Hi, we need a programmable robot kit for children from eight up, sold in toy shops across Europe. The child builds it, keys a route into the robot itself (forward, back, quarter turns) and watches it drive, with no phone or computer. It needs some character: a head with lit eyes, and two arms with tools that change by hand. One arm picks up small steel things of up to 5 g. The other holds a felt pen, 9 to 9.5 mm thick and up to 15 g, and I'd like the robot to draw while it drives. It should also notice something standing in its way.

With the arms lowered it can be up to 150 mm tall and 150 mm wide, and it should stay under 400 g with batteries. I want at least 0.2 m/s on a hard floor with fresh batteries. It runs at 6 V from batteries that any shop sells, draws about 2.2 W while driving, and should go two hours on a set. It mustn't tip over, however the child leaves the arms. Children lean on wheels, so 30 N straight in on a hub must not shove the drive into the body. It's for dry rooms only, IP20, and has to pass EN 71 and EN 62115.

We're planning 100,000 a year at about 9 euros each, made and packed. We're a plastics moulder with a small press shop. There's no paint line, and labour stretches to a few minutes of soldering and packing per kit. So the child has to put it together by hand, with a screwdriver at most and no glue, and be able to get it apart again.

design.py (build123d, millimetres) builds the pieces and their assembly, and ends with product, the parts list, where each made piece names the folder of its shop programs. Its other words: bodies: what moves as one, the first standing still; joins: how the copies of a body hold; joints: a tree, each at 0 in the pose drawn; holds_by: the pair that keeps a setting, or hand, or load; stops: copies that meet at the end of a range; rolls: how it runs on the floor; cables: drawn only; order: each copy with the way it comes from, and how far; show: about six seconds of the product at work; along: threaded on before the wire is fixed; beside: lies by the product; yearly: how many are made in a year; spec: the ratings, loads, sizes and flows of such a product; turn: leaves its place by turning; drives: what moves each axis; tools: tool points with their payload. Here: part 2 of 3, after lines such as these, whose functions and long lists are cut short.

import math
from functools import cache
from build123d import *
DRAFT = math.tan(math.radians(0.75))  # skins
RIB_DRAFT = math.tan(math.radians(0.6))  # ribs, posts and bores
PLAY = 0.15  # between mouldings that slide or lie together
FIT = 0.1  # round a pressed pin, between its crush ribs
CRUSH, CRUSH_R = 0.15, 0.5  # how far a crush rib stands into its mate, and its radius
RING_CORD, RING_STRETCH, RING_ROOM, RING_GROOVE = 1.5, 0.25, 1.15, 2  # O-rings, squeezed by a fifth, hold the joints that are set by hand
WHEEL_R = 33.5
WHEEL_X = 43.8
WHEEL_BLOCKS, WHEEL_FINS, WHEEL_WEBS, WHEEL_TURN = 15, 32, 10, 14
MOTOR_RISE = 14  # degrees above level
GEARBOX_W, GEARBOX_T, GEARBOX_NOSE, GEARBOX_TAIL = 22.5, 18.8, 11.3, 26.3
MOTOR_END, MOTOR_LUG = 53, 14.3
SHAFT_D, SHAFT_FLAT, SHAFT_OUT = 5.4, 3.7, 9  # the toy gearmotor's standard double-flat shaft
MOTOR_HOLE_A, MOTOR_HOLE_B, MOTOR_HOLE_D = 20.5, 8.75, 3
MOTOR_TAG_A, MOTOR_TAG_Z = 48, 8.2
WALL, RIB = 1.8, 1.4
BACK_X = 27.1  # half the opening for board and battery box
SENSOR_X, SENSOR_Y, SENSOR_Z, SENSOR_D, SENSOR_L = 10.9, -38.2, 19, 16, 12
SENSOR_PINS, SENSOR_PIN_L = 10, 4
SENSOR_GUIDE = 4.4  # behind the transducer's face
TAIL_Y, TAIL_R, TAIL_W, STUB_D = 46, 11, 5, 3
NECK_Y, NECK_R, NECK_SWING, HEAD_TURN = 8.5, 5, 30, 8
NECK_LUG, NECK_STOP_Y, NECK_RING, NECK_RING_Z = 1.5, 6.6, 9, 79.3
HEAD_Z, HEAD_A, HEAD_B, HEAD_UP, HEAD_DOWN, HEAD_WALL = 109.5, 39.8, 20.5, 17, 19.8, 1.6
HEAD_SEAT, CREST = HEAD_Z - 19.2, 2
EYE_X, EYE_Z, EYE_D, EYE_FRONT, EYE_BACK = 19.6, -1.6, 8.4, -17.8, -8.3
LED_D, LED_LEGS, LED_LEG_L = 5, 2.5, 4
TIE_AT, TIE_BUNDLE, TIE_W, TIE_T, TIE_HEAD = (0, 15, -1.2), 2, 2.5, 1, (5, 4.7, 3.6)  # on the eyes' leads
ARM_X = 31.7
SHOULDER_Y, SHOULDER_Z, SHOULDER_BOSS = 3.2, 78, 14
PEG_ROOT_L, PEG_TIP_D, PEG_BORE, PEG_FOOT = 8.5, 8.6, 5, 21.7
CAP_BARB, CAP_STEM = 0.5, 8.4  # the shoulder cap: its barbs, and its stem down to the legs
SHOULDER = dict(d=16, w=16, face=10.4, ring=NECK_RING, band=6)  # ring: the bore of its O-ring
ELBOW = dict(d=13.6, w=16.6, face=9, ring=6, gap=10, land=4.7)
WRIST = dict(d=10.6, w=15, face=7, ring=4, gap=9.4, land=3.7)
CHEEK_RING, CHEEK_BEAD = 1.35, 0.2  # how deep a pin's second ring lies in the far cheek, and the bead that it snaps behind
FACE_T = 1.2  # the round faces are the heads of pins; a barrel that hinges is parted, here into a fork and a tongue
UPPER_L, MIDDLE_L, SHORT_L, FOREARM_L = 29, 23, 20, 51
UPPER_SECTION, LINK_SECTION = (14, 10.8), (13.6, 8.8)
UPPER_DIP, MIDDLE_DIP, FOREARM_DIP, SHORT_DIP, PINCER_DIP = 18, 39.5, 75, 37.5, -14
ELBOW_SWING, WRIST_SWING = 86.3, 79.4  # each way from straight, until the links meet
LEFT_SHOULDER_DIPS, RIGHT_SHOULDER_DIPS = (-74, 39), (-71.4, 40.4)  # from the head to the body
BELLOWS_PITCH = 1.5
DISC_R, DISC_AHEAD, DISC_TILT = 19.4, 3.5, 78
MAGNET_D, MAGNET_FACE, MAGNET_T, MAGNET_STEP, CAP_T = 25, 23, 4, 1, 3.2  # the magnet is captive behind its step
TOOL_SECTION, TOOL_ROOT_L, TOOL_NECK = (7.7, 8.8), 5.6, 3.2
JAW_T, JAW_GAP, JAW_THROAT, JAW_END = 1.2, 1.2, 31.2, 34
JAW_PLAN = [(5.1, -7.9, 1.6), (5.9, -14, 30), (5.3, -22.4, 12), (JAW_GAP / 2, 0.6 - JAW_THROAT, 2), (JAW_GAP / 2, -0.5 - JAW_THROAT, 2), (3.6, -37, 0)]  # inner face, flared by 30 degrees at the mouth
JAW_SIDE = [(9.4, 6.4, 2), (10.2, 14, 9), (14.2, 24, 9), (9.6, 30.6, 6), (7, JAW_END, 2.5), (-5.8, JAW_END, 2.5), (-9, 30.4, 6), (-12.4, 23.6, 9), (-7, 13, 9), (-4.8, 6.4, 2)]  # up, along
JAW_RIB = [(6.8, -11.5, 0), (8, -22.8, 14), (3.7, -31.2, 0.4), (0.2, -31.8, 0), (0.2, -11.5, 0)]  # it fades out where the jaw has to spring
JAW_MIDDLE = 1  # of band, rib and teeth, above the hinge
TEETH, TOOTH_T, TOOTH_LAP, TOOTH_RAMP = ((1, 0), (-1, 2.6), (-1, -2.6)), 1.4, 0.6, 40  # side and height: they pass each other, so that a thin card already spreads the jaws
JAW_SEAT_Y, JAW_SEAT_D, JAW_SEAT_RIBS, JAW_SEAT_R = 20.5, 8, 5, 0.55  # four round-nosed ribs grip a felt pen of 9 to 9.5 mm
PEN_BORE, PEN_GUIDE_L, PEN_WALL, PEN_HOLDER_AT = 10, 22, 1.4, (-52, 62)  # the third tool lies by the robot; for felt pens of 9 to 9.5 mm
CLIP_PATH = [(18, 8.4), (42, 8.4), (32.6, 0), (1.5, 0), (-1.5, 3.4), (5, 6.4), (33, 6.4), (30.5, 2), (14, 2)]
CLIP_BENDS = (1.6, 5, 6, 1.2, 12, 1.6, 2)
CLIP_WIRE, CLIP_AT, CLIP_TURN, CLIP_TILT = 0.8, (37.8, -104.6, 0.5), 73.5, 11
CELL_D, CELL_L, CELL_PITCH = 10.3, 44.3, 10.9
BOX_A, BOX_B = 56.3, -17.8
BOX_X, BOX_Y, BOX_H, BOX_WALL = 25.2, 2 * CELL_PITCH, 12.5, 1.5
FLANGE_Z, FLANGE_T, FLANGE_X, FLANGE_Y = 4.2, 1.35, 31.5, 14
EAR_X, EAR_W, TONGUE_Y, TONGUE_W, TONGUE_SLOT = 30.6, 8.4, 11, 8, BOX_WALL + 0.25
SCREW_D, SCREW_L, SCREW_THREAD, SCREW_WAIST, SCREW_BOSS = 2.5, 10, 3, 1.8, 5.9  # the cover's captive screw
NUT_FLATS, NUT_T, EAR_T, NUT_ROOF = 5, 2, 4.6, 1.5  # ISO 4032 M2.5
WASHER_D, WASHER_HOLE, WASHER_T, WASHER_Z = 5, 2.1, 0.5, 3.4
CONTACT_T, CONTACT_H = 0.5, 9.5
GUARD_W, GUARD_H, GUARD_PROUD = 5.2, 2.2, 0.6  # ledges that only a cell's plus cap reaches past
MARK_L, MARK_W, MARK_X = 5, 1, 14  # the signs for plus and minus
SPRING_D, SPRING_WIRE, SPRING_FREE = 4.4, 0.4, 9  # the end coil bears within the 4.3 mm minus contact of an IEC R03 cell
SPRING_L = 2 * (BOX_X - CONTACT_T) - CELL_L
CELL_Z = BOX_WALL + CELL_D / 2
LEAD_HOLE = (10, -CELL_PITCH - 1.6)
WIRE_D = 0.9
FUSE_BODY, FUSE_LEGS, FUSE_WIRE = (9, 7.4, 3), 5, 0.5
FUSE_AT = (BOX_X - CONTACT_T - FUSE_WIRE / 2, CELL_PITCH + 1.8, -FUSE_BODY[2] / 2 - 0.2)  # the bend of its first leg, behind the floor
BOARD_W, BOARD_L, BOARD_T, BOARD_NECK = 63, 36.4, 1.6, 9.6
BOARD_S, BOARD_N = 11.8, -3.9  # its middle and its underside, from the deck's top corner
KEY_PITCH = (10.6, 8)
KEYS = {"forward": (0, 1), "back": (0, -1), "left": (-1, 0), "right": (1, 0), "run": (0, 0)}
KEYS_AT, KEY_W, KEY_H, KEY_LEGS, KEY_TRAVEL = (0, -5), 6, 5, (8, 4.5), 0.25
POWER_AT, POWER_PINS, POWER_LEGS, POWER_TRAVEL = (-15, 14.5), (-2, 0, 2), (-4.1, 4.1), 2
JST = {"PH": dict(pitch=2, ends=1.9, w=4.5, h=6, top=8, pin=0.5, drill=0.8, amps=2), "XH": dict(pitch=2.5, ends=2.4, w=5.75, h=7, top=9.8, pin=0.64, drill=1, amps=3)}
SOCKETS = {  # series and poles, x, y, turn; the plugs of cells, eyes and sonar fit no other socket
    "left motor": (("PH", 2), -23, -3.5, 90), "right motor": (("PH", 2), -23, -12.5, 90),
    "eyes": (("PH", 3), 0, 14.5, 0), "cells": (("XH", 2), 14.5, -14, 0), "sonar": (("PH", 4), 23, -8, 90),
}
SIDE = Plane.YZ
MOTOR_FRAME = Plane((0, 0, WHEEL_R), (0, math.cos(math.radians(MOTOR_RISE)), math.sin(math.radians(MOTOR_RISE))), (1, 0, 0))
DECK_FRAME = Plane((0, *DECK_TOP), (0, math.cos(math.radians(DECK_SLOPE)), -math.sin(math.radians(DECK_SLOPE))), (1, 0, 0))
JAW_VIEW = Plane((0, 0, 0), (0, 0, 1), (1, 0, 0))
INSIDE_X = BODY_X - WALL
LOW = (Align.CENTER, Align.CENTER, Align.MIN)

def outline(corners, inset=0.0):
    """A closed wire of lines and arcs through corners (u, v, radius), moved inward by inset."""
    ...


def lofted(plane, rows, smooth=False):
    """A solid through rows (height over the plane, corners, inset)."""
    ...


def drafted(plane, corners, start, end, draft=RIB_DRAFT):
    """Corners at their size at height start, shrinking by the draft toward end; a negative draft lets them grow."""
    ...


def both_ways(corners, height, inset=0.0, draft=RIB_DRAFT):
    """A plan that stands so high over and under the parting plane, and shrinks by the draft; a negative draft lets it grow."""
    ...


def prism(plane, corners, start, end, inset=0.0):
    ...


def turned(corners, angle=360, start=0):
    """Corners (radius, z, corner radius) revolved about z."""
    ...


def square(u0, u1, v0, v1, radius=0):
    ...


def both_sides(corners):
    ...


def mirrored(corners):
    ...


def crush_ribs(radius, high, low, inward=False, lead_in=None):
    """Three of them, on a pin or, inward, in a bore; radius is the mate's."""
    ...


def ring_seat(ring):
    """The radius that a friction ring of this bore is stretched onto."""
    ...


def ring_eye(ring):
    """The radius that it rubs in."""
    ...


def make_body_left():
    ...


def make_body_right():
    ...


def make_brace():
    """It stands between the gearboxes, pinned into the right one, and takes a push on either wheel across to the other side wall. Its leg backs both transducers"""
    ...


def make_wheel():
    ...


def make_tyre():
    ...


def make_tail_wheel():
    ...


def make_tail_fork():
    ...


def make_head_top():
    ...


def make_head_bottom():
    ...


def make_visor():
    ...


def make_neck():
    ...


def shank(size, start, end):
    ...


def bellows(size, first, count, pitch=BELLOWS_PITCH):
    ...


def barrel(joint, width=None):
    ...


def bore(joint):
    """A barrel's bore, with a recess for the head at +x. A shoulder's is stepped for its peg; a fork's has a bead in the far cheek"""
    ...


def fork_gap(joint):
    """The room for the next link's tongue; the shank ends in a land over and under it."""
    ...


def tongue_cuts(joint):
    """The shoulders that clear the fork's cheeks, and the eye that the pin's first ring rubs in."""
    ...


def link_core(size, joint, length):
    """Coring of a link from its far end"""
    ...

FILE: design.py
def link(near, far, size, length, ribs, side=1):
    """A link with a fork at its far end; its near end is a shoulder barrel or a tongue."""
    with BuildPart() as part:
        add(shank(size, 0, length))
        add([rib for row in ribs for rib in bellows(size, *row)])
        add(barrel(near) if near is SHOULDER else barrel(near, near["gap"] - 2 * PLAY))
        add(bore(near).rotate(Axis.Y, 90 - 90 * side) if near is SHOULDER else tongue_cuts(near), mode=Mode.SUBTRACT)
        with Locations((0, -length, 0)):
            add(barrel(far))
            add([fork_gap(far), bore(far)], mode=Mode.SUBTRACT)
        add(link_core(size, near, length), mode=Mode.SUBTRACT)
    return part.part


def make_upper_link():
    return link(SHOULDER, ELBOW, UPPER_SECTION, UPPER_L, [(7, 3), (UPPER_L - 3.2, 4, -BELLOWS_PITCH)])


def make_middle_link():
    return link(ELBOW, WRIST, LINK_SECTION, MIDDLE_L, [(4.8, 4)])


def make_short_link():
    return link(SHOULDER, WRIST, LINK_SECTION, SHORT_L, [(7.6, 2), (SHORT_L - 5, 2, -BELLOWS_PITCH)], side=-1)


def pin_core(joint):
    r = ring_seat(joint["ring"]) - 1.1
    return turned([(0, -joint["w"]), (r + 0.08, -joint["w"]), (r - 0.15, joint["w"] / 2 - FACE_T - 0.3), (0, joint["w"] / 2 - FACE_T - 0.3)])


def rings_at(joint):
    """Along a hinge's pin, from its middle: one ring rubs in the tongue and one in the far cheek, so that the hinge has no play"""
    return 0, -joint["gap"] / 2 - CHEEK_RING


def hinge_pin(joint):
    """Its head is the barrel's round face. Its second ring snaps behind the cheek's bead, from where a pencil pushes it out to change a tool"""
    x, head, cheek = joint["w"] / 2, joint["face"] / 2, -joint["gap"] / 2
    land, seat, half = ring_eye(joint["ring"]) - FIT, ring_seat(joint["ring"]), RING_GROOVE / 2 - 0.1
    tip, (tongue_ring, cheek_ring) = land - CHEEK_BEAD, rings_at(joint)
    groove = lambda r, z: [(r, z + half + 0.05), (seat, z + half), (seat, z - half), (r, z - half - 0.05)]
    shaft = [*groove(land, tongue_ring), (land, cheek + 0.4), (tip, cheek + 0.1), *groove(tip, cheek_ring), (tip, 0.15 - x), (tip - 0.3, -x - 0.15), (0, -x - 0.15)]
    with BuildPart() as pin:
        with BuildSketch(Plane.XZ):
            add(Face(outline([(0, x + 0.15), (head - 0.05, x + 0.05, 0.4), (head, x - FACE_T + 0.15), (land, x - FACE_T + 0.1), *shaft])))
        revolve(axis=Axis.Z)
        add(pin_core(joint), mode=Mode.SUBTRACT)
    return pin.part


def make_elbow_pin():
    return hinge_pin(ELBOW)


def make_wrist_pin():
    return hinge_pin(WRIST)


def cap_hole():
    return turned([(0, 1.6 - CAP_STEM), (1.35, 1.6 - CAP_STEM), (1.55, FACE_T - 0.3), (1.9, FACE_T + 0.15), (1.9, 3), (0, 3)])


def make_shoulder_cap():
    """Its two legs reach through the peg and catch behind it, on ramps of 60 degrees that let go at a firm pull"""
    r, head, barb = PEG_BORE / 2 - FIT, SHOULDER["face"] / 2, PEG_BORE / 2 + CAP_BARB
    catch = PEG_FOOT - ARM_X - SHOULDER["w"] / 2 + FACE_T - 0.05
    legs = [(r + 0.12, 0), (r, catch), (barb, catch - 0.35), (barb, catch - 0.8), (r - 0.4, catch - 2.8), (0, catch - 2.9)]
    with BuildPart() as cap:
        with BuildSketch(Plane.XZ):
            add(Face(outline([(0, FACE_T + 0.1), (head - 0.05, FACE_T, 0.4), (head, 0.05), *legs])))
        revolve(axis=Axis.Z)
        add(lofted(SIDE, [(x, square(-0.85, 0.85, catch - 4, -CAP_STEM, 0.8), -abs(x) * DRAFT) for x in (-4, 0, 4)]), mode=Mode.SUBTRACT)
        add([prism(Plane.XZ, [(way * 2.6, 0.7 - CAP_STEM), (way * 1.7, -1.8 - CAP_STEM), (way * 1.7, catch - 4), (way * 4, catch - 4), (way * 4, 0.7 - CAP_STEM)], -4, 4) for way in (1, -1)], mode=Mode.SUBTRACT)
        add(cap_hole(), mode=Mode.SUBTRACT)
    return cap.part


def friction_ring(bore_d):
    with BuildPart() as ring:
        Torus((bore_d + RING_CORD) / 2, RING_CORD / 2)
    return ring.part


def make_friction_ring_9():
    return friction_ring(SHOULDER["ring"])


def make_friction_ring_6():
    return friction_ring(ELBOW["ring"])


def make_friction_ring_4():
    return friction_ring(WRIST["ring"])


def disc_frame():
    """The magnet disc's seam, in the forearm's coordinates."""
    return Pos(0, -FOREARM_L, 0) * Rot(-DISC_TILT, 0, 0) * Pos(0, -DISC_AHEAD, 0)


def forearm_core():
    """Coring of the forearm and its disc, from below"""
    dish = disc_frame() * turned([(0, -1), (DISC_R - 1.2, -1), (DISC_R - 2, 0.5), (MAGNET_D / 2 + 0.3, 1), (10.7, 1), (9.6, 3.7), (0, 3.9)])
    return dish + drafted(Plane.XZ, square(-5.3, 5.3, -3, 3, 1), FOREARM_L - 1.5, ring_eye(WRIST["ring"]) + 3.2)


def make_detector():
    with BuildPart() as arm:
        add(shank(LINK_SECTION, 0, FOREARM_L - 3))
        add(bellows(LINK_SECTION, 4.9, 3) + bellows(LINK_SECTION, FOREARM_L - 14, 5, 1.7))
        add(barrel(WRIST, WRIST["gap"] - 2 * PLAY))
        with Locations(disc_frame()):
            add(turned([(0, 0), (DISC_R, 0), (DISC_R - 0.2, 1.6, 1.2), (12.3, 2.4), (12.2, 3.5, 0.5), (11.7, 3.6), (11.6, 5.2, 1.2), (0, 5.6)]))
        add([tongue_cuts(WRIST), forearm_core()], mode=Mode.SUBTRACT)
    return arm.part


def make_magnet_cap():
    """A ring locates it in the disc; the ridge outside that melts in the ultrasonic weld."""
    r, face, floor = MAGNET_D / 2 + 0.3, MAGNET_FACE / 2 + 0.25, MAGNET_STEP - CAP_T
    with BuildPart() as cap:
        with BuildSketch(Plane.XZ):
            add(Face(outline([(face, -CAP_T), (DISC_R - 4.5, -CAP_T, 9), (DISC_R - 0.2, -1.9, 2), (DISC_R, 0), (DISC_R - 0.6, 0), (DISC_R - 0.9, 0.3), (DISC_R - 1.2, 0), (DISC_R - 1.8, 0), (DISC_R - 2.05, 0.45), (DISC_R - 3.1, 0.45), (DISC_R - 3.2, 0), (r, 0), (r, floor), (face, floor)])))
        revolve(axis=Axis.Z)
    return cap.part


def tool_root():
    """The tongue that every tool has; all of it lies between the fork's cheeks."""
    with BuildPart() as root:
        add(shank(TOOL_SECTION, 0, TOOL_ROOT_L))
        add(bellows(TOOL_SECTION, 4.9, 1))
        add(barrel(WRIST, WRIST["gap"] - 2 * PLAY))
        add(tongue_cuts(WRIST), mode=Mode.SUBTRACT)
    return root.part


def jaw_room(grow=0.0, draft=-RIB_DRAFT):
    """The room between the jaws or, grown by their thickness, their outside."""
    return both_ways(both_sides(JAW_PLAN), 14, -grow, draft)


def jaw_band(half, start, end):
    return prism(JAW_VIEW, square(JAW_MIDDLE - half, JAW_MIDDLE + half, start, end), -12, 12)


def jaw_tooth(way, height):
    """It reaches past the middle, behind a ramp"""
    crest, land = -TOOTH_LAP / 2, JAW_THROAT + 0.3
    mouth = crest + (JAW_END - land) * math.tan(math.radians(TOOTH_RAMP))
    plan = [(crest, -JAW_THROAT), (crest, -land), (mouth, -JAW_END), (mouth + 0.5, -JAW_END), (JAW_GAP, -JAW_THROAT)]
    z = JAW_MIDDLE + height
    return prism(Plane.XY, [(way * x, y) for x, y in plan], z - TOOTH_T / 2, z + TOOTH_T / 2)


def make_pincer():
    """Both jaws and the yoke between them are one leaf spring, which a neck holds in the middle."""
    nose, yoke = math.sqrt((JAW_SEAT_D / 2 + JAW_SEAT_R) ** 2 - (JAW_SEAT_RIBS / 2) ** 2) - JAW_SEAT_R, JAW_PLAN[0][1] + JAW_T
    with BuildPart() as pincer:
        add(jaw_room(JAW_T, RIB_DRAFT))
        add(jaw_room(JAW_T + 0.3, RIB_DRAFT) & jaw_band(3.2, 10, JAW_END - 1.4))
        add(prism(JAW_VIEW, JAW_SIDE, -12, 12), mode=Mode.INTERSECT)
        add([both_ways(rib, 6) & jaw_band(1.9, 0, JAW_END) for rib in mirrored(JAW_RIB)])
        add(jaw_room(), mode=Mode.SUBTRACT)
        for y in (way * JAW_SEAT_RIBS / 2 - JAW_SEAT_Y for way in (1, -1)):
            add([both_ways(rib, 4.5) & jaw_room(JAW_T / 2) for rib in mirrored(square(nose, 7, y - 0.6, y + 0.6, JAW_SEAT_R))])
        add([jaw_tooth(*tooth) for tooth in TEETH])
        add(tool_root())
        add(both_ways(square(-TOOL_NECK, TOOL_NECK, yoke - 0.4, 0.4 - TOOL_ROOT_L), TOOL_SECTION[1] / 2 - 0.3))
        add([both_ways(square(way * TOOL_NECK / 2, way * 8, yoke, -TOOL_ROOT_L, 0.5), 10, draft=-RIB_DRAFT) for way in (1, -1)], mode=Mode.SUBTRACT)
    return pincer.part


def make_pen_holder():
    """A guide in which the pen slides freely: it stands on its nib by its own weight and follows the floor, and its cap keeps it from falling through"""
    r, low = PEN_BORE / 2, -WRIST["d"] / 2
    high = low + PEN_GUIDE_L
    bore_at, skin_at = (lambda z: r + abs(z) * RIB_DRAFT), (lambda z: r + PEN_WALL - abs(z) * RIB_DRAFT)
    with BuildPart() as holder:
        add(tool_root())
        add(both_ways(square(-3, 3, -TOOL_ROOT_L - PEN_WALL - 1, 0.4 - TOOL_ROOT_L), TOOL_SECTION[1] / 2 - 0.3))
        with Locations((0, -TOOL_ROOT_L - 0.3 - PEN_WALL - r)):
            add(turned([(0, low), (skin_at(low), low), (skin_at(0), 0), (skin_at(high), high), (0, high)]))
            mouth = lambda z, way: [(bore_at(z), z - way * 0.6), (bore_at(z) + 0.35, z), (0, z)][::way]
            add(turned([*mouth(low, -1), (r, 0), *mouth(high, 1)]), mode=Mode.SUBTRACT)
    return holder.part


# ---------------------------------------------------------------- battery box

CELL_Y = [(k - 1.5) * CELL_PITCH for k in range(4)]
CONTACT_EDGES = {1: (-BOX_Y, -CELL_PITCH, CELL_PITCH, BOX_Y), -1: (-BOX_Y, 0, BOX_Y)}  # at the +x and -x ends
CONTACT_GAP = 0.55  # half a divider


def make_battery_box():
    out_x, out_y = BOX_X + BOX_WALL, BOX_Y + BOX_WALL
    with BuildPart() as box:
        with BuildSketch(Plane.XY.offset(BOX_H)):
            RectangleRounded(2 * out_x, 2 * out_y + 0.2, 1)
        extrude(amount=-BOX_H, taper=0.6)
        with BuildSketch(Plane.XY.offset(BOX_H)):
            Rectangle(2 * BOX_X + 0.2, 2 * BOX_Y + 0.2)
        extrude(amount=BOX_WALL - BOX_H, taper=0.6, mode=Mode.SUBTRACT)
        add([drafted(Plane.XY, square(-17, 17, y - 0.65, y + 0.65), 1, BOX_WALL + 2.8, 0.04) for y in (-CELL_PITCH, 0, CELL_PITCH)])  # dividers
        for way, edges in CONTACT_EDGES.items():
            for y in edges:  # ribs for the contacts
                add(drafted(Plane.XY, square(way * (BOX_X - 1.25), way * (BOX_X + 0.6), y - CONTACT_GAP - 0.1, y + CONTACT_GAP + 0.1), 1, BOX_H - 1.5))
        add(prism(Plane.XY, square(0.6 - out_x, -FLANGE_X, -FLANGE_Y, FLANGE_Y), FLANGE_Z, FLANGE_Z + FLANGE_T))
        add([prism(Plane.XY, square(out_x - 0.6, FLANGE_X, way * (EAR_W / 2 + 1), way * FLANGE_Y), FLANGE_Z, FLANGE_Z + FLANGE_T) for way in (1, -1)])
        for k, y in enumerate(CELL_Y):
            add([drafted(Plane.XY, guard, 1, BOX_WALL + GUARD_H) for guard in mirrored(square(BOX_X - CONTACT_T - GUARD_PROUD, BOX_X + 0.6, y - GUARD_W / 2, y + GUARD_W / 2))])
            with BuildSketch(Plane.XY.offset(BOX_WALL)):
                with Locations((MARK_X, y), (-MARK_X, y)):
                    Rectangle(MARK_W, MARK_L)
                with Locations((MARK_X if k % 2 else -MARK_X, y)):
                    Rectangle(MARK_L, MARK_W)
            extrude(amount=-0.3, mode=Mode.SUBTRACT)
        add(prism(Plane.XY, square(-out_x, -BOX_X - 0.1, 1.2 - out_y, out_y - 1.2), BOX_H, BOX_H + 2.9))  # lip for the cover's tongues
        with Locations(*[(-out_x, way * TONGUE_Y, BOX_H) for way in (1, -1)]):
            Box(4, TONGUE_W + 0.4, TONGUE_SLOT, align=LOW, mode=Mode.SUBTRACT)
        ear = [(out_x - 0.6, -EAR_W / 2, 0), (EAR_X + EAR_W / 2, -EAR_W / 2, 3), (EAR_X + EAR_W / 2, EAR_W / 2, 3), (out_x - 0.6, EAR_W / 2, 0)]
        add(drafted(Plane.XY, ear, BOX_H, BOX_H - EAR_T))
        with BuildSketch(Plane.XY.offset(BOX_H - NUT_ROOF)):  # the body's wall shuts the nut's pocket
            with Locations((EAR_X, 0)):
                RegularPolygon(NUT_FLATS / 2 + FIT, 6, major_radius=False, rotation=30)
        extrude(amount=NUT_ROOF - EAR_T, taper=-0.6, mode=Mode.SUBTRACT)
        with Locations((EAR_X, 0)):
            add([rib.rotate(Axis.Z, 90) for rib in crush_ribs(NUT_FLATS / 2, BOX_H - NUT_ROOF, BOX_H - EAR_T, inward=True, lead_in=1)])
        with Locations((EAR_X, 0, BOX_H)):
            Hole(1.4, EAR_T)
        with BuildSketch():
            with Locations(LEAD_HOLE):
                SlotOverall(7, 1.6)
            with Locations((FUSE_AT[0] - 0.4, FUSE_AT[1])):
                Circle(0.75)
        extrude(amount=BOX_WALL, mode=Mode.SUBTRACT)
    return box.part


def make_battery_cover():
    out_x, out_y = BOX_X + BOX_WALL, BOX_Y + BOX_WALL + 0.1 + PLAY
    recess, roof = WASHER_D / 2 + FIT, WASHER_Z + WASHER_T
    with BuildPart() as cover:
        with BuildSketch():
            with Locations((BOX_WALL / 2, 0)):
                RectangleRounded(out_x + BOX_X, 2 * out_y + 2.6, 1)
            with Locations(*[(-BOX_X, way * TONGUE_Y) for way in (1, -1)]):
                RectangleRounded(4, TONGUE_W, 0.8)
            with Locations((EAR_X - 4, 0)):
                SlotCenterToCenter(8, EAR_W)
        extrude(amount=BOX_WALL)
        with Locations(*[(0, way * (out_y + 0.65), -1.5) for way in (1, -1)]):
            Box(2 * BOX_X - 3, 1.3, 1.5, align=LOW)  # guides
        with Locations((0, 0, BOX_WALL)), GridLocations(0, CELL_PITCH, 1, 4):
            Box(36, 1.2, 0.5, align=LOW)  # grip
        with Locations((EAR_X, 0)):  # the screw's thread withdraws into this boss, until it meets the washer
            add(turned([(0, 1), (EAR_W / 2 - 0.1, 1), (EAR_W / 2 - 0.2, SCREW_BOSS, 0.6), (0, SCREW_BOSS)]))
            add(turned([(0, 0), (recess + 0.3, 0), (recess + 0.05, 0.3), (recess, roof), (0, roof)]), mode=Mode.SUBTRACT)
            add(crush_ribs(WASHER_D / 2, roof, roof - 2.4, inward=True, lead_in=1.6))
        with Locations((EAR_X, 0, SCREW_BOSS)):
            Hole(1.35)
    return cover.part


def contact_corners(cells):
    """A contact in the flat, with a notch over each of the box's ledges, and a barb on each side that bites into its ribs."""
    x, notch, top = cells * CELL_PITCH / 2 - CONTACT_GAP, GUARD_W / 2 + FIT, GUARD_H + FIT
    middle = (cells - 1) * CELL_PITCH / 2
    inner = [(middle - notch, 0, 0), (middle - notch, top, 0.3)] if middle else []
    return both_sides([*inner, (middle + notch, top, 0.3), (middle + notch, 0, 0), (x - 0.7, 0, 0.3), (x - 0.15, 1.5, 0.3), (x - 0.15, 4, 0), (x + CRUSH - 0.04, 5.5, 0), (x + CRUSH - 0.04, 7, 0), (x - 0.15, 7.3, 0), (x - 0.15, CONTACT_H, 0.8)])


def contact(cells):
    with BuildPart() as plate:
        with BuildSketch():
            add(Face(outline(contact_corners(cells))))
        extrude(amount=CONTACT_T)
    return plate.part


def make_bridge_contact():
    return contact(2)


def make_end_contact():
    return contact(1)


def make_cell_spring():
    with BuildPart() as spring:
        with BuildSketch():
            Circle(SPRING_D / 2)
            Circle(SPRING_D / 2 - SPRING_WIRE, mode=Mode.SUBTRACT)
        extrude(amount=SPRING_L)
    return spring.part


def make_cell():
    with BuildPart() as cell:
        Cylinder(CELL_D / 2, CELL_L - 1.2, align=LOW)
        chamfer(cell.edges().filter_by(GeomType.CIRCLE), 0.4)
        Cylinder(1.85, CELL_L, align=LOW)
    return cell.part


def make_cover_screw():
    r, waist, thread = SCREW_D / 2, SCREW_WAIST / 2, SCREW_THREAD - SCREW_L
    with BuildPart() as screw:
        add(turned([(0, -SCREW_L), (r - 0.3, -SCREW_L), (r, 0.3 - SCREW_L), (r, thread), (waist, thread), (waist, 0), (2.5, 0), (2.5, 2.1, 1), (0, 2.1)]))
        with Locations((0, 0, 2.1)), PolarLocations(0, 2, angular_range=180):
            Box(2.7, 0.6, 2.4, mode=Mode.SUBTRACT)
    return screw.part


def make_retaining_washer():
    with BuildPart() as washer:
        with BuildSketch():
            Circle(WASHER_D / 2)
            Circle(WASHER_HOLE / 2, mode=Mode.SUBTRACT)
        extrude(amount=WASHER_T)
    return washer.part


def make_cover_nut():
    with BuildPart() as nut:
        with BuildSketch():
            RegularPolygon(NUT_FLATS / 2, 6, major_radius=False)
            Circle(SCREW_D / 2, mode=Mode.SUBTRACT)
        extrude(amount=NUT_T)
    return nut.part


def make_fuse():
    """One leg is bent up through the box's floor to the plus contact; the red lead is soldered to the other."""
    with BuildPart() as fuse:
        with Locations((-2.5 - FUSE_BODY[0] / 2, FUSE_LEGS / 2)):
            Box(*FUSE_BODY)
        fillet(fuse.edges(), 1.2)
        for y, end in ((0, (0, 0, BOX_WALL + 1.4 - FUSE_AT[2])), (FUSE_LEGS, (0, FUSE_LEGS + 2, 0))):
            with BuildLine():
                FilletPolyline((-4, y, 0), (0, y, 0), end, radius=0.8)
            with BuildSketch(Plane((-4, y, 0), z_dir=(1, 0, 0))):
                Circle(FUSE_WIRE / 2)
            sweep()
    return fuse.part


# ---------------------------------------------------------------- gearmotor (bought): the shaft points to +z, the motor lies at -x

def make_gearbox():
    with BuildPart() as box:
        with Locations(((GEARBOX_NOSE - GEARBOX_TAIL) / 2, 0, 0)):
            Box(GEARBOX_NOSE + GEARBOX_TAIL, GEARBOX_W, GEARBOX_T, align=LOW)
        fillet(box.edges().filter_by(Axis.Z).group_by(Axis.X)[-1], 5)
        fillet(box.edges().filter_by(Axis.Z).group_by(Axis.X)[0], 1.5)
        chamfer(box.faces().sort_by(Axis.Z)[-1].edges() + box.faces().sort_by(Axis.Z)[0].edges(), 0.5)
        with BuildSketch(Plane.XY.offset(GEARBOX_T / 2 + 2)):
            with Locations(((GEARBOX_NOSE - GEARBOX_TAIL) / 2, 0)):
                Rectangle(50, 50)
                RectangleRounded(37, GEARBOX_W - 0.6, 4.7, mode=Mode.SUBTRACT)
        extrude(amount=0.3, mode=Mode.SUBTRACT)  # parting line of the two halves
        with Locations((MOTOR_LUG - 3, 0, GEARBOX_T / 2)):
            Box(6, 5.4, 3)  # front lug
        with Locations((MOTOR_LUG, 0, GEARBOX_T / 2)):
            Cylinder(2.7, 3)
            Cylinder(MOTOR_HOLE_D / 2, 4, mode=Mode.SUBTRACT)
        with Locations((0, 0, GEARBOX_T)):
            Cylinder(4.5, 0.8)  # ring round the shaft
        with Locations((-11, 0, -1)):
            Cylinder(2, 2)  # locating peg
        with Locations(*[(-16, way * (GEARBOX_W / 2 - 0.1), GEARBOX_T / 2) for way in (1, -1)]):
            Box(2, 1.8, 3)  # hooks for the strap
        with Locations(*[(-MOTOR_HOLE_A, way * MOTOR_HOLE_B, 0) for way in (1, -1)]):
            Cylinder(MOTOR_HOLE_D / 2, 3 * GEARBOX_T, mode=Mode.SUBTRACT)
        Cylinder(SHAFT_D / 2 + 0.1, 3 * GEARBOX_T, mode=Mode.SUBTRACT)
    return box.part


def make_motor():
    with BuildPart() as motor:
        with BuildSketch(Plane.YZ.offset(-GEARBOX_TAIL)):
            Circle(10.1)
            Rectangle(21, 15.1, mode=Mode.INTERSECT)
        extrude(amount=GEARBOX_TAIL + 3 - MOTOR_END)
        with BuildSketch(Plane.YZ.offset(3 - MOTOR_END)):
            Circle(5)  # rear bearing
        extrude(amount=-1)
        with Locations(*[(-MOTOR_TAG_A, 0, way * MOTOR_TAG_Z) for way in (1, -1)]):
            Box(0.4, 2.2, 2)  # solder tags
    return motor.part


def make_motor_strap():
    with BuildPart() as strap:
        with Locations((-(MOTOR_END + 14) / 2, 0, GEARBOX_T / 2)):
            Box(MOTOR_END - 14, GEARBOX_W + 1.8, 5.4)
        with Locations((31 - MOTOR_END, 0, GEARBOX_T / 2)):
            Box(60, GEARBOX_W + 0.2, 6, mode=Mode.SUBTRACT)
        with Locations((-16, 0, GEARBOX_T / 2)):
            Box(2.4, GEARBOX_W + 4, 3.4, mode=Mode.SUBTRACT)  # windows that catch the hooks
    return strap.part


def make_output_shaft():
    with BuildPart() as shaft:
        with BuildSketch():
            Circle(SHAFT_D / 2)
            Rectangle(SHAFT_FLAT, SHAFT_D, mode=Mode.INTERSECT)
        extrude(amount=GEARBOX_T + SHAFT_OUT)
        with Locations((0, 0, GEARBOX_T / 2)):
            Cylinder(SHAFT_D / 2, GEARBOX_T - 1)  # round in its bearings
        with Locations((0, 0, GEARBOX_T + SHAFT_OUT), (0, 0, 0)):
            Cylinder(0.9, 14, mode=Mode.SUBTRACT)
    return shaft.part

# ---------------------------------------------------------------- sensors, lamps and small bought parts

def make_transducer_can():
    """The open 40 kHz type; it looks along -z from z = 0."""
    r = SENSOR_D / 2
    with BuildPart() as can:
        add(turned([(r - 0.8, 0), (r, 0, 0.3), (r, SENSOR_L), (0, SENSOR_L), (0, SENSOR_L - 1), (r - 0.4, SENSOR_L - 1), (r - 0.4, 0.4), (r - 0.8, 0.4)]))
        with Locations(*[(way * SENSOR_PINS / 2, 0, SENSOR_L) for way in (1, -1)]):
            Cylinder(0.4, SENSOR_PIN_L, align=LOW)
    return can.part


def make_transducer_mesh():
    r = SENSOR_D / 2 - 0.4
    with BuildPart() as mesh:
        with BuildSketch(Plane.XY.offset(0.4)):
            Circle(r)
            with Locations(*[Rot(0, 0, 45) * hole for hole in GridLocations(1, 1, 14, 14).local_locations if hole.position.length < r - 0.75]):
                Rectangle(0.78, 0.78, mode=Mode.SUBTRACT)
        extrude(amount=0.15)
    return mesh.part


def make_transducer_base():
    r = SENSOR_D / 2 - 0.4
    with BuildPart() as base:
        add(turned([(r - 0.3, 0.55), (r, 0.55), (r, SENSOR_L - 1), (0, SENSOR_L - 1), (0, 7), (r - 0.3, 7)]))
    return base.part


def make_transducer_cone():
    with BuildPart() as cone:
        add(turned([(0, 4.6), (4.8, 2.6), (5, 2.8), (0.8, 5.2), (0.8, 6.4), (4, 6.4), (4, 7), (0, 7)]))  # on its piezo disc
    return cone.part


def make_led():
    with BuildPart() as led:
        add(turned([(0, 0), (2.9, 0), (2.9, 1), (LED_D / 2, 1), (LED_D / 2, 8.6, 2.4), (0, 8.6)]))
        with Locations(*[(way * LED_LEGS / 2, 0, -LED_LEG_L / 2) for way in (1, -1)]):
            Box(0.5, 0.5, LED_LEG_L)
    return led.part


def make_capacitor():
    """Its legs are bent round the motor to the solder tags."""
    with BuildPart() as capacitor:
        with BuildLine(SIDE):
            FilletPolyline((0, MOTOR_TAG_Z), (-14, MOTOR_TAG_Z), (-14, -MOTOR_TAG_Z), (0, -MOTOR_TAG_Z), radius=1.5)
        with BuildSketch(Plane((0, 0, MOTOR_TAG_Z), z_dir=(0, 1, 0))):
            Circle(0.25)
        sweep()
        with Locations((0, -14)):
            add(turned([(0, -2), (1.3, -2, 0.8), (1.3, 2, 0.8), (0, 2)]))
    return capacitor.part


def make_cable_tie():
    r = TIE_BUNDLE / 2
    with BuildPart() as tie:
        with Locations((-r - TIE_T / 2, 0, -r - TIE_HEAD[2] / 2)):
            Box(*TIE_HEAD)
            fillet(tie.edges().filter_by(Axis.Z), TIE_HEAD[0] / 5)
            fillet(tie.faces().sort_by(Axis.Z)[0].edges(), TIE_T / 3)
            Box(TIE_T * 2, TIE_W + 0.6, TIE_HEAD[2], mode=Mode.SUBTRACT)  # the slot for the tail
            Box(TIE_T, TIE_W, TIE_HEAD[2])  # the tail, cut flush
        with BuildSketch(Plane.XZ):  # the strap leaves the head sideways and comes back down into it
            Circle(r + TIE_T)
            with Locations((-(r + TIE_T) / 2, -(r + TIE_T) / 2)):
                Rectangle(r + TIE_T, r + TIE_T)
            Circle(r, mode=Mode.SUBTRACT)
            with Locations((-r / 2, -r / 2)):
                Rectangle(r, r, mode=Mode.SUBTRACT)
        extrude(amount=TIE_W / 2, both=True)
    return tie.part


def make_magnet():
    with BuildPart() as magnet:
        with Locations((0, 0, MAGNET_STEP)):
            Cylinder(MAGNET_D / 2, MAGNET_T - MAGNET_STEP, align=LOW)
        chamfer(magnet.edges().filter_by(GeomType.CIRCLE), 0.2)
        Cylinder(MAGNET_FACE / 2, MAGNET_STEP, align=LOW)
    return magnet.part


def make_paper_clip():
    with BuildPart() as clip:
        with BuildLine():
            FilletPolyline(*CLIP_PATH, radius=CLIP_BENDS)
        with BuildSketch(Plane((*CLIP_PATH[0], 0), z_dir=(1, 0, 0))):
            Circle(CLIP_WIRE / 2)
        sweep()
    return clip.part


# ---------------------------------------------------------------- board

def socket_pins(kind):
    series, poles = kind
    return [(k - (poles - 1) / 2) * JST[series]["pitch"] for k in range(poles)]


def socket_place(name):
    _, x, y, turn = SOCKETS[name]
    return Pos(x, y, BOARD_T) * Rot(0, 0, turn)


def board_corners():
    x, y = BOARD_W / 2, BOARD_L / 2
    return both_sides([(x, -y, 1), (x, y - BOARD_NECK, 0), (BACK_X - 0.6, y - BOARD_NECK, 0.6), (BACK_X - 0.6, y, 1)])


def make_board():
    with BuildPart() as board:
        with BuildSketch():
            add(Face(outline(board_corners())))
        extrude(amount=BOARD_T)
        for name, (kind, *_) in SOCKETS.items():
            with Locations(*[socket_place(name) * Pos(x, 0) for x in socket_pins(kind)]):
                Hole(JST[kind[0]]["drill"] / 2)
        with Locations(*[(POWER_AT[0] + x, POWER_AT[1], BOARD_T) for x in POWER_PINS]):
            Hole(0.45)
        with Locations(*[(POWER_AT[0] + x, POWER_AT[1], BOARD_T) for x in POWER_LEGS]):
            Hole(0.75)
    return board.part


def socket(kind):
    size = JST[kind[0]]
    length = kind[1] * size["pitch"] + size["ends"]
    with BuildPart() as header:
        Box(length, size["w"], size["h"], align=LOW)
        with Locations((0, 0, 1.5)):
            Box(length - 1, size["w"] - 1, size["h"], align=LOW, mode=Mode.SUBTRACT)
        with Locations((0, size["w"] / 2 - 0.25, 2.5)):
            Box(1.2, 1, size["h"], align=LOW, mode=Mode.SUBTRACT)  # keyway
        with Locations(*[(x, 0, -3.2) for x in socket_pins(kind)]):
            Box(size["pin"], size["pin"], size["h"] + 2.4, align=LOW)
    return header.part


def plug(kind):
    size = JST[kind[0]]
    length, collar = kind[1] * size["pitch"] + size["ends"], size["h"] + 0.2
    with BuildPart() as housing:
        with Locations((0, 0, 1.5)):
            Box(length - 1, size["w"] - 0.92, size["h"] - 1, align=LOW)  # a light push fit in its header
        with Locations((0, 0, collar)):
            Box(length, size["w"], size["top"] - collar, align=LOW)
        with Locations((0, size["w"] / 2 - 0.35, 2.8)):
            Box(1, 0.7, size["h"] - 2.5, align=LOW)  # key
        with Locations(*[(x, 0, 1) for x in socket_pins(kind)]):
            Box(size["pin"], size["pin"], size["h"] - 1.6, align=LOW, mode=Mode.SUBTRACT)
    return housing.part


def make_motor_socket():
    return socket(SOCKETS["left motor"][0])


def make_motor_plug():
    return plug(SOCKETS["left motor"][0])


def make_eye_socket():
    return socket(SOCKETS["eyes"][0])


def make_eye_plug():
    return plug(SOCKETS["eyes"][0])


def make_supply_socket():
    return socket(SOCKETS["cells"][0])


def make_supply_plug():
    return plug(SOCKETS["cells"][0])


def make_sonar_socket():
    return socket(SOCKETS["sonar"][0])


def make_sonar_plug():
    return plug(SOCKETS["sonar"][0])


def make_key_body():
    leg = [(2.7, 1), (2.7, 1.3), (3.7, 1.3), (3.7, 0.3), (4.5, 0.3), (4.5, 0), (3.4, 0), (3.4, 1)]
    with BuildPart() as body:
        Box(KEY_W, KEY_W, 3.1, align=LOW)
        Box(KEY_W - 0.3, KEY_W - 0.3, 3.5, align=LOW)  # steel cover
        with Locations((0, 0, 3.5)):
            Cylinder(1.85, 2.6, mode=Mode.SUBTRACT)
        for y in (-KEY_LEGS[1] / 2, KEY_LEGS[1] / 2):
            with BuildSketch(Plane.XZ.offset(y)):
                add(Face(outline(leg)))
                mirror(about=Plane.YZ)
            extrude(amount=0.35, both=True)
    return body.part


def make_key_button():
    with BuildPart() as button:
        with Locations((0, 0, 2.7)):
            Cylinder(1.75, KEY_H - 2.7, align=LOW)
        chamfer(button.faces().sort_by(Axis.Z)[-1].edges(), 0.15)
    return button.part


def make_power_switch():
    with BuildPart() as body:
        Box(8.2, 4, 4.5, align=LOW)
        with Locations((0, 0, 0.8)):
            Box(8.6, 4.4, 3.7, align=LOW)  # steel frame
        with Locations((0, 0, 4.5)):
            Box(POWER_TRAVEL + 2.2, 1.7, 2, mode=Mode.SUBTRACT)
        with Locations(*[(x, 0, -1.2) for x in POWER_PINS]):
            Box(0.6, 0.4, 4)
        with Locations(*[(x, 0, -1) for x in POWER_LEGS]):
            Box(0.3, 1.1, 4)
    return body.part


def make_power_lever():
    with BuildPart() as lever:
        with Locations((-POWER_TRAVEL / 2, 0, 3.55)):
            Box(2, 1.5, 4.95, align=LOW)
    return lever.part


# ---------------------------------------------------------------- places

def hinged(place, length, dip):
    """The next link's place: at the far hinge of this one, dipping so many degrees below level."""
    return Pos((place * Pos(0, -length, 0)).position) * Rot(dip, 0, 0)


def pin_place(link_place, length):
    """In the fork at a link's far end, with z across it."""
    return link_place * Pos(0, -length, 0) * Rot(0, 90, 0)


def axle_place(x, angle):
    return Plane((x, 0, WHEEL_R), (0, -math.cos(math.radians(angle)), math.sin(math.radians(angle))), (math.copysign(1, x), 0, 0)).location


def contact_place(way, y):
    return BOX * Plane((way * BOX_X, y, BOX_WALL), (0, -way, 0), (-way, 0, 0)).location


def cell_place(k, along):
    """On cell k's axis, so far from the contact at its minus end."""
    way = 1 if k % 2 == 0 else -1
    return BOX * Plane((way * (BOX_X - CONTACT_T - along), CELL_Y[k], CELL_Z), z_dir=(-way, 0, 0)).location


SIDES = (1, -1)
MOTORS = [axle_place(way * (INSIDE_X - GEARBOX_T), -MOTOR_RISE) for way in SIDES]
SHAFTS = [axle_place(way * (INSIDE_X - GEARBOX_T), WHEEL_TURN) for way in SIDES]
WHEELS = [axle_place(way * WHEEL_X, WHEEL_TURN) for way in SIDES]
SENSORS = [Plane((way * SENSOR_X, SENSOR_Y, SENSOR_Z), (1, 0, 0), (0, 1, 0)).location for way in SIDES]
TAIL = Pos(0, TAIL_Y, TAIL_R)
HEAD = Pos(0, NECK_Y, HEAD_Z) * Rot(0, 0, HEAD_TURN)
EYES = [HEAD * Plane((way * EYE_X, EYE_BACK + 1, EYE_Z), (0, 0, 1), (0, -1, 0)).location for way in SIDES]
UPPER = Pos(ARM_X, SHOULDER_Y, SHOULDER_Z) * Rot(UPPER_DIP, 0, 0)
MIDDLE = hinged(UPPER, UPPER_L, MIDDLE_DIP)
FOREARM = hinged(MIDDLE, MIDDLE_L, FOREARM_DIP)
DISC = FOREARM * disc_frame()
SHORT = Pos(-ARM_X, SHOULDER_Y, SHOULDER_Z) * Rot(SHORT_DIP, 0, 0)
PINCER = hinged(SHORT, SHORT_L, PINCER_DIP)
SHOULDERS = [Pos(way * ARM_X, SHOULDER_Y, SHOULDER_Z) * Rot(0, 90 * way, 0) for way in SIDES]
ELBOW_PIN, WRIST_PINS = pin_place(UPPER, UPPER_L), [pin_place(MIDDLE, MIDDLE_L), pin_place(SHORT, SHORT_L)]
PEG_RINGS = [place * Pos(0, 0, PEG_ROOT_L + RING_GROOVE / 2 - SHOULDER["w"] / 2 - PLAY) for place in SHOULDERS]
CLIP = Pos(*CLIP_AT) * Rot(0, 0, CLIP_TURN) * Rot(CLIP_TILT, 0, 0)
BOX = Plane(MOTOR_FRAME.from_local_coords((BOX_A, BOX_B, 0)), (-1, 0, 0), MOTOR_FRAME.x_dir).location
BOARD = Plane(DECK_FRAME.from_local_coords((BOARD_S, BOARD_N, 0)), (-1, 0, 0), DECK_FRAME.y_dir).location
KEY_AT = {name: (KEYS_AT[0] + i * KEY_PITCH[0], KEYS_AT[1] + j * KEY_PITCH[1]) for name, (i, j) in KEYS.items()}
POWER = BOARD * Pos(*POWER_AT, BOARD_T)
MOTOR_SOCKETS = [BOARD * socket_place(name) for name in ("left motor", "right motor")]

if __name__ == "__main__":
    wheel, tyre, gearbox, motor, strap, shaft = make_wheel(), make_tyre(), make_gearbox(), make_motor(), make_motor_strap(), make_output_shaft()
    can, mesh, base, cone, led = make_transducer_can(), make_transducer_mesh(), make_transducer_base(), make_transducer_cone(), make_led()
    shoulder_cap, wrist_pin, capacitor = make_shoulder_cap(), make_wrist_pin(), make_capacitor()
    ring_9, ring_6, ring_4 = make_friction_ring_9(), make_friction_ring_6(), make_friction_ring_4()
    bridge, end, spring, cell = make_bridge_contact(), make_end_contact(), make_cell_spring(), make_cell()
    motor_socket, motor_plug, key_body, key_button = make_motor_socket(), make_motor_plug(), make_key_body(), make_key_button()
    assembly = Compound(children=[
        Location() * make_body_left(),  # Body left-1
        Location() * make_body_right(),  # Body right-1
        *[place * gearbox for place in MOTORS],  # Gearbox
        *[place * Pos(0, 0, GEARBOX_T / 2) * motor for place in MOTORS],  # Motor
        *[place * strap for place in MOTORS],  # Motor strap
        *[MOTOR_FRAME.location * Pos(MOTOR_TAG_A + 0.42, 0, way * (INSIDE_X - GEARBOX_T / 2)) * capacitor for way in SIDES],  # Capacitor
        *[place * shaft for place in SHAFTS],  # Output shaft
        MOTOR_FRAME.location * make_brace(),  # Brace-1
        *[place * wheel for place in WHEELS],  # Wheel
        *[place * tyre for place in WHEELS],  # Tyre
        TAIL * make_tail_fork(),  # Tail fork-1
        TAIL * Rot(0, 90, 0) * make_tail_wheel(),  # Tail wheel-1
        *[place * can for place in SENSORS],  # Transducer can
        *[place * mesh for place in SENSORS],  # Transducer mesh
        *[place * base for place in SENSORS],  # Transducer base
        *[place * cone for place in SENSORS],  # Transducer cone
        HEAD * Pos(0, 0, HEAD_SEAT - HEAD_Z) * make_neck(),  # Neck-1
        HEAD * make_head_bottom(),  # Head bottom-1
        HEAD * make_head_top(),  # Head top-1
        HEAD * make_visor(),  # Visor-1
        *[place * led for place in EYES],  # LED
        HEAD * Pos(*TIE_AT) * make_cable_tie(),  # Cable tie-1
        UPPER * make_upper_link(),  # Upper link-1
        MIDDLE * make_middle_link(),  # Middle link-1
        FOREARM * make_detector(),  # Detector-1
        DISC * make_magnet_cap(),  # Magnet cap-1
        DISC * Pos(0, 0, -CAP_T) * make_magnet(),  # Magnet-1
        CLIP * make_paper_clip(),  # Paper clip-1
        SHORT * make_short_link(),  # Short link-1
        PINCER * make_pincer(),  # Pincer-1
        Pos(*PEN_HOLDER_AT, WRIST["d"] / 2) * make_pen_holder(),  # Pen holder-1
        *[place * Pos(0, 0, SHOULDER["w"] / 2 - FACE_T) * shoulder_cap for place in SHOULDERS],  # Shoulder cap
        ELBOW_PIN * make_elbow_pin(),  # Elbow pin-1
        *[place * wrist_pin for place in WRIST_PINS],  # Wrist pin
        *[place * ring_9 for place in (*PEG_RINGS, Pos(0, NECK_Y, NECK_RING_Z))],  # Friction ring 9
        *[ELBOW_PIN * Pos(0, 0, z) * ring_6 for z in rings_at(ELBOW)],  # Friction ring 6
        *[place * Pos(0, 0, z) * ring_4 for place in WRIST_PINS for z in rings_at(WRIST)],  # Friction ring 4
        BOX * make_battery_box(),  # Battery box-1
        BOX * Pos(0, 0, BOX_H) * make_battery_cover(),  # Battery cover-1
        BOX * Pos(EAR_X, 0, BOX_H + SCREW_BOSS) * make_cover_screw(),  # Cover screw-1
        BOX * Pos(EAR_X, 0, BOX_H + WASHER_Z) * make_retaining_washer(),  # Retaining washer-1
        BOX * Pos(EAR_X, 0, BOX_H - NUT_ROOF - NUT_T) * Rot(0, 0, 30) * make_cover_nut(),  # Cover nut-1
        BOX * Pos(*FUSE_AT) * make_fuse(),  # Fuse-1
        *[contact_place(way, y) * bridge for way, y in ((-1, -CELL_PITCH), (1, 0), (-1, CELL_PITCH))],  # Bridge contact
        *[contact_place(1, y) * end for y in (CELL_Y[0], CELL_Y[3])],  # End contact
        *[cell_place(k, 0) * spring for k in range(4)],  # Cell spring
        *[cell_place(k, SPRING_L) * cell for k in range(4)],  # Cell
        BOARD * make_board(),  # Board-1
        *[place * motor_socket for place in MOTOR_SOCKETS],  # Motor socket
        *[place * motor_plug for place in MOTOR_SOCKETS],  # Motor plug
        BOARD * socket_place("eyes") * make_eye_socket(),  # Eye socket-1
        BOARD * socket_place("eyes") * make_eye_plug(),  # Eye plug-1
        BOARD * socket_place("cells") * make_supply_socket(),  # Supply socket-1
        BOARD * socket_place("cells") * make_supply_plug(),  # Supply plug-1
        BOARD * socket_place("sonar") * make_sonar_socket(),  # Sonar socket-1
        BOARD * socket_place("sonar") * make_sonar_plug(),  # Sonar plug-1
        *[BOARD * Pos(*at, BOARD_T) * key_body for at in KEY_AT.values()],  # Key body
        *[BOARD * Pos(*at, BOARD_T) * key_button for at in KEY_AT.values()],  # Key button
        POWER * make_power_switch(),  # Power switch-1
        POWER * make_power_lever(),  # Power lever-1
    ])


def point(place, *at):
    return [round(v, 3) for v in (place * Pos(*at)).position] if at else [round(v, 3) for v in place.position]


def heading(place, *way):
    return [round(v, 4) for v in (place * Pos(*way)).position - place.position]


def made(name, material, finish, **more):
    return {name: {"folder": name.lower().replace(" ", "_"), "material": material, "finish": finish, **more}}


def bought(name, unit, material, finish, grams, **more):
    return {name: {"bought": unit, "material": material, "finish": finish, "grams": grams, **more}}


def connector(name, socket_name, grams):
    series, poles = SOCKETS[socket_name][0]
    half = lambda piece, sold_as: bought(f"{name} {piece}", f"JST {series} {sold_as}, {poles} poles, {JST[series]['amps']} A", "pa6", "white plastic", grams)
    return half("socket", "header") | half("plug", "plug")


WHITE, DARK, AMBER = "#ecebee plastic", "#353c42 plastic", "clear orange plastic"
GEARMOTOR = "TT gear motor 1:120, 3-6 V, 80 rpm, shaft on one side"
TRANSDUCER = "ultrasonic transducer 40 kHz, open type, 16 x 12"
KEY = "tactile switch 6 x 6 x 5, surface mount, 1.6 N"
SWITCH = "slide switch SPDT, 8.6 x 4.4, 2 mm travel, lever 4"
PIECES = {
    **made("Body left", "ABS", WHITE), **made("Body right", "ABS", WHITE), **made("Brace", "ABS", WHITE),
    **made("Wheel", "ABS", DARK), **made("Tyre", "rubber NR", "#f2622a rubber"),
    **made("Tail fork", "ABS", DARK), **made("Tail wheel", "acetal (POM)", DARK),
    **made("Neck", "ABS", DARK), **made("Head bottom", "ABS", WHITE), **made("Head top", "ABS", WHITE), **made("Visor", "PC", AMBER),
    **made("Upper link", "ABS", DARK), **made("Middle link", "ABS", DARK), **made("Short link", "ABS", DARK),
    **made("Detector", "ABS", DARK), **made("Magnet cap", "ABS", DARK), **made("Pincer", "ABS", DARK), **made("Pen holder", "ABS", DARK),
    **made("Shoulder cap", "ABS", DARK), **made("Elbow pin", "ABS", DARK), **made("Wrist pin", "ABS", DARK),
    **made("Battery box", "PC", AMBER), **made("Battery cover", "PC", AMBER),
    **made("Bridge contact", "spring steel", "nickel"), **made("End contact", "spring steel", "nickel"), **made("Cell spring", "spring steel", "nickel"),
    **made("Board", "FR4", "green"),
    **bought("Gearbox", GEARMOTOR, "abs", "#e6e2d3 plastic", 11), **bought("Motor", GEARMOTOR, "zinc steel", "zinc steel", 17),
    **bought("Motor strap", GEARMOTOR, "pc", "clear", 0.4, flexible=True), **bought("Output shaft", GEARMOTOR, "nylon", "white plastic", 0.8),
    **bought("Transducer can", TRANSDUCER, "aluminium", "aluminium", 0.9), **bought("Transducer mesh", TRANSDUCER, "stainless steel", "#4a4a4c paint", 0.1),
    **bought("Transducer base", TRANSDUCER, "abs", "black plastic", 1), **bought("Transducer cone", TRANSDUCER, "aluminium", "aluminium", 0.3),
    **{f"Friction ring {joint['ring']}": {"bought": f"ORING {joint['ring']}x{RING_CORD}"} for joint in (SHOULDER, ELBOW, WRIST)},
    **bought("Capacitor", "ceramic capacitor 100 nF 50 V, axial", "ceramic", "#d9a441 paint", 0.15),
    **bought("Cable tie", "cable tie 2.5 x 100, nylon, closed on 2 mm and cut", "pa66", "natural white nylon", 0.1),
    "LED": {"bought": "LED 5", "finish": "#ffc933 plastic"},
    **bought("Magnet", "stepped ferrite disc magnet 25/23 x 4", "ferrite", "#2b2b2b paint", 9),
    **bought("Paper clip", "paper clip 40 mm", "steel", "chrome", 0.5, prop=True),
    "Cell": {"bought": "CELL AAA", "grams": 11.5}, "Cover nut": {"bought": "ISO4032 M2.5"},
    **bought("Cover screw", "captive pan head screw M2.5 x 10, waisted, 3 mm of thread", "zinc steel", "zinc steel", 0.5,
             threads=[{"male": True, "d": SCREW_D, "pitch": 0.45, "from": [0, 0, SCREW_THREAD - SCREW_L], "to": [0, 0, -SCREW_L]}]),
    **bought("Retaining washer", "retaining washer for M2.5 captive screws, nylon", "pa66", "natural white nylon", 0.01, flexible=True),
    **bought("Fuse", "resettable fuse, radial, 1.1 A hold, 16 V", "epoxy", "#d9b93c paint", 0.3),
    **connector("Motor", "left motor", 0.1), **connector("Eye", "eyes", 0.15), **connector("Supply", "cells", 0.25), **connector("Sonar", "sonar", 0.2),
    **bought("Key body", KEY, "pa6", "black plastic", 0.25), **bought("Key button", KEY, "pom", "grey plastic", 0.034),
    **bought("Power switch", SWITCH, "zinc steel", "zinc steel", 0.37), **bought("Power lever", SWITCH, "pom", "black plastic", 0.04),
}


def lead(colour, *stations):
    """An insulated wire through stations (body, place, point, direction)."""
    return {"d": WIRE_D, "finish": f"{colour} plastic", "through": [[body, point(place, *at), heading(place, *Vector(way).normalized())] for body, place, at, way in stations]}


def plug_top(name, pole):
    kind = SOCKETS[name][0]
    return (socket_place(name) * Pos(socket_pins(kind)[pole], 0, JST[kind[0]]["top"])).position


def to_plug(name, pole, lane):
    """Round the board's lower edge at x = lane, and in a bow down into a plug."""
    end, edge = plug_top(name, pole), -BOARD_L / 2
    start = Vector(lane, edge - 2.8, end.Z)
    bow = (start + end) / 2 + Vector(0, 0, min((end - start).length / 2, 5.2))
    return [("body", BOARD, at, way) for at, way in (((lane, edge + 1.4, -3.6), (0, -1, 0)), ((lane, start.Y, 0.6), (0, 0, 1)), (start, (0, 0, 1)), (bow, end - start), (end, (0, 0, -1)))]


def motor_lead(side, pole):
    """From a solder tag, over the motor and under the board."""
    name, frame = ("left motor" if side > 0 else "right motor"), MOTOR_FRAME.location
    lane = (-15.6 if side > 0 else -18.2) - 1.2 * pole
    x = side * (INSIDE_X - GEARBOX_T / 2 + (MOTOR_TAG_Z + 0.2) * (1 if pole else -1))
    over, way = 14 - 1.2 * pole, -side
    stations = [((MOTOR_TAG_A, 1.1, x), (0, 1, 0)), ((MOTOR_TAG_A, over - 4.5, x), (0, 1, 0))]
    if side < 0 or pole:
        stations += [((MOTOR_TAG_A, over, x + way * 4.5), (0, 0, way)), ((MOTOR_TAG_A, over, -lane - way * 5), (0, 0, way))]
    return lead("red" if pole else "black", *(("body", frame, *station) for station in stations), *to_plug(name, pole, lane))


def sonar_lead(pole):
    """From a transducer's pin, under the brace and up between the motors."""
    x = SENSOR_X * (1 if pole < 2 else -1) + SENSOR_PINS / 2 * (1 if pole % 2 == 0 else -1)
    bundle, lane = -6 - 1.2 * pole, 17 + 1.2 * pole
    stations = [((x, SENSOR_Y + SENSOR_L + SENSOR_PIN_L, SENSOR_Z), (0, 1, 0)), ((bundle, 8, SENSOR_Z), (0, 1, 0.2)), ((bundle, 25.2, 26.4), (0, 1, 0.8)), ((bundle - 2, 33, 52), (-0.3, 0.6, 1))]
    return lead("black" if pole % 2 else "red", *(("body", Location(), *station) for station in stations), ("body", BOARD, (lane, -9, -4.2), (0, -1, 0)), *to_plug("sonar", pole, lane))


def cell_lead(pole):
    """Plus, pole 0, from the fuse; minus from its contact, through the box's floor and up behind it."""
    (x, y), lane = LEAD_HOLE, 9.6 + 1.2 * pole
    minus = [((BOX_X - CONTACT_T, y, BOX_WALL + 0.6), (-1, 0, 0)), ((x + 4.2, y, BOX_WALL + 0.6), (-1, 0, 0)), ((x, y, 0.5), (-1, 0, -0.9)), ((x - 5, y + 4.5, -3), (-0.3, 1, -0.2)), ((x - 5, BOX_Y - 5, -6), (0, 1, -0.2))]
    plus = [(Vector(FUSE_AT) + (0, FUSE_LEGS + 2), (0, 1, 0)), ((FUSE_AT[0] - 5, BOX_Y + 2.5, -3.5), (-1, 0.1, -0.3))]
    return lead("black" if pole else "red", *(("body", BOX, *station) for station in (minus if pole else plus)), ("body", BOARD, (lane, 2 * pole - 12.5, -8), (0.3 * pole, -0.4, 1)), *to_plug("cells", pole, lane))


def eye_lead(side):
    """From an LED's upper leg through the tie that takes a pull, out of the back of the head, and in a slack bow to the board."""
    inside = [((side * EYE_X, EYE_LEGS_Y, EYE_Z + LED_LEGS / 2), (0, 1, 0)), ((side * 13, 4.6, -0.8), (-side, 0.4, 0)), *(((side * 0.5, y, TIE_AT[2]), (0, 1, 0)) for y in (TIE_AT[1] - 1.5, HEAD_B + 1.5))]
    end = plug_top("eyes", 0 if side > 0 else 2)
    return lead("red" if side > 0 else "black", *(("head", HEAD, *station) for station in inside), ("body", Location(), (side, 42, 99), (0, 0, -1)), ("body", BOARD, end, (0, 0, -1)))


def eye_link():
    z = EYE_Z - LED_LEGS / 2
    return lead("white", *(("head", HEAD, at, way) for at, way in (((EYE_X, EYE_LEGS_Y, z), (0, 1, 0)), ((10, 5.6, z), (-1, 0, 0)), ((-10, 5.6, z), (-1, 0, 0)), ((-EYE_X, EYE_LEGS_Y, z), (0, -1, 0)))))


def put(copies, way, travel=30):
    return {"put": copies.split(", "), "from": list(way), "travel": travel}


def group(name, first, *steps):
    return {"group": name, "steps": [{"put": first.split(", ")}, *steps]}


def side_steps(n, side):
    """What goes into one body half before the two meet."""
    return [
        group(f"drive {n}", f"Gearbox-{n}, Motor-{n}, Motor strap-{n}, Output shaft-{n}", put(f"Capacitor-{n}", heading(MOTOR_FRAME.location, 0, -1, 0), 20)),
        put(f"@drive {n}", (-side, 0, 0), 50),
        {"put": [f"Transducer {part}-{n}" for part in ("can", "mesh", "base", "cone")], "path": [[0, SENSOR_GUIDE + RIB + 0.6, 0], [-side * 30, 0, 0]]},
    ]


def wheel_steps(n, side):
    return [group(f"wheel {n}", f"Wheel-{n}", put(f"Tyre-{n}", (-side, 0, 0))), put(f"@wheel {n}", (side, 0, 0))]


def pin_steps(pin):
    """A pin takes its rings over its small end, and is pushed into its hinge."""
    return [group(f"ringed {pin}", pin, *(put(ring, RIGHT, 15) for ring in PIN_RINGS[pin])), put(f"@ringed {pin}", LEFT, 20)]


def hinge(name, on, moves, place, swing, **more):
    return {"name": name, "type": "hinge", "on": on, "moves": moves, "at": point(place), "axis": [1, 0, 0], **({"range": swing} if swing else {}), **more}


LEFT, RIGHT, UP = (1, 0, 0), (-1, 0, 0), (0, 0, 1)
OUT_OF_BOX, OFF_BOARD = heading(BOX, 0, 0, 1), heading(BOARD, 0, 0, 1)
EYE_LEGS_Y = EYE_BACK + 1 + LED_LEG_L
KEY_NUMBERS = {name: k + 1 for k, name in enumerate(KEYS)}
SPRUNG = ["End contact-1", "Bridge contact-1", "Bridge contact-2", "Bridge contact-3"]  # the contact under each spring
PLUGGED = {f"{name} plug-{n}": f"{name} socket-{n}" for name, n in (("Motor", 1), ("Motor", 2), ("Eye", 1), ("Supply", 1), ("Sonar", 1))}
PIN_RINGS = {"Elbow pin-1": ["Friction ring 6-1", "Friction ring 6-2"], "Wrist pin-1": ["Friction ring 4-1", "Friction ring 4-2"], "Wrist pin-2": ["Friction ring 4-3", "Friction ring 4-4"]}
RANGES = {
    "left shoulder": [LEFT_SHOULDER_DIPS[0] - UPPER_DIP, LEFT_SHOULDER_DIPS[1] - UPPER_DIP],
    "left elbow": [way * ELBOW_SWING - (MIDDLE_DIP - UPPER_DIP) for way in (-1, 1)],
    "left wrist": [way * WRIST_SWING - (FOREARM_DIP - MIDDLE_DIP) for way in (-1, 1)],
    "right shoulder": [RIGHT_SHOULDER_DIPS[0] - SHORT_DIP, RIGHT_SHOULDER_DIPS[1] - SHORT_DIP],
    "right wrist": [way * WRIST_SWING - (PINCER_DIP - SHORT_DIP) for way in (-1, 1)],
    "neck": [way * NECK_SWING - HEAD_TURN for way in (-1, 1)],
}
# A shoulder has no stop of its own: the arm meets head or body, a little sooner or later as the other joints stand
STOPS = {
    "left shoulder": (["Upper link-1", "Visor-1"], ["Upper link-1", "Body left-1"]),
    "left elbow": (["Middle link-1", "Upper link-1"],) * 2,
    "left wrist": (["Detector-1", "Middle link-1"],) * 2,
    "right shoulder": (["Pincer-1", "Visor-1"], ["Pincer-1", "Body right-1"]),
    "right wrist": (["Pincer-1", "Short link-1"],) * 2,
    "neck": (["Neck-1", "Body left-1"], ["Neck-1", "Body right-1"]),
}

product = {
    "name": "Mio the Robot, programmable two-wheeled toy robot",
    "yearly": 100000,
    "pieces": PIECES,
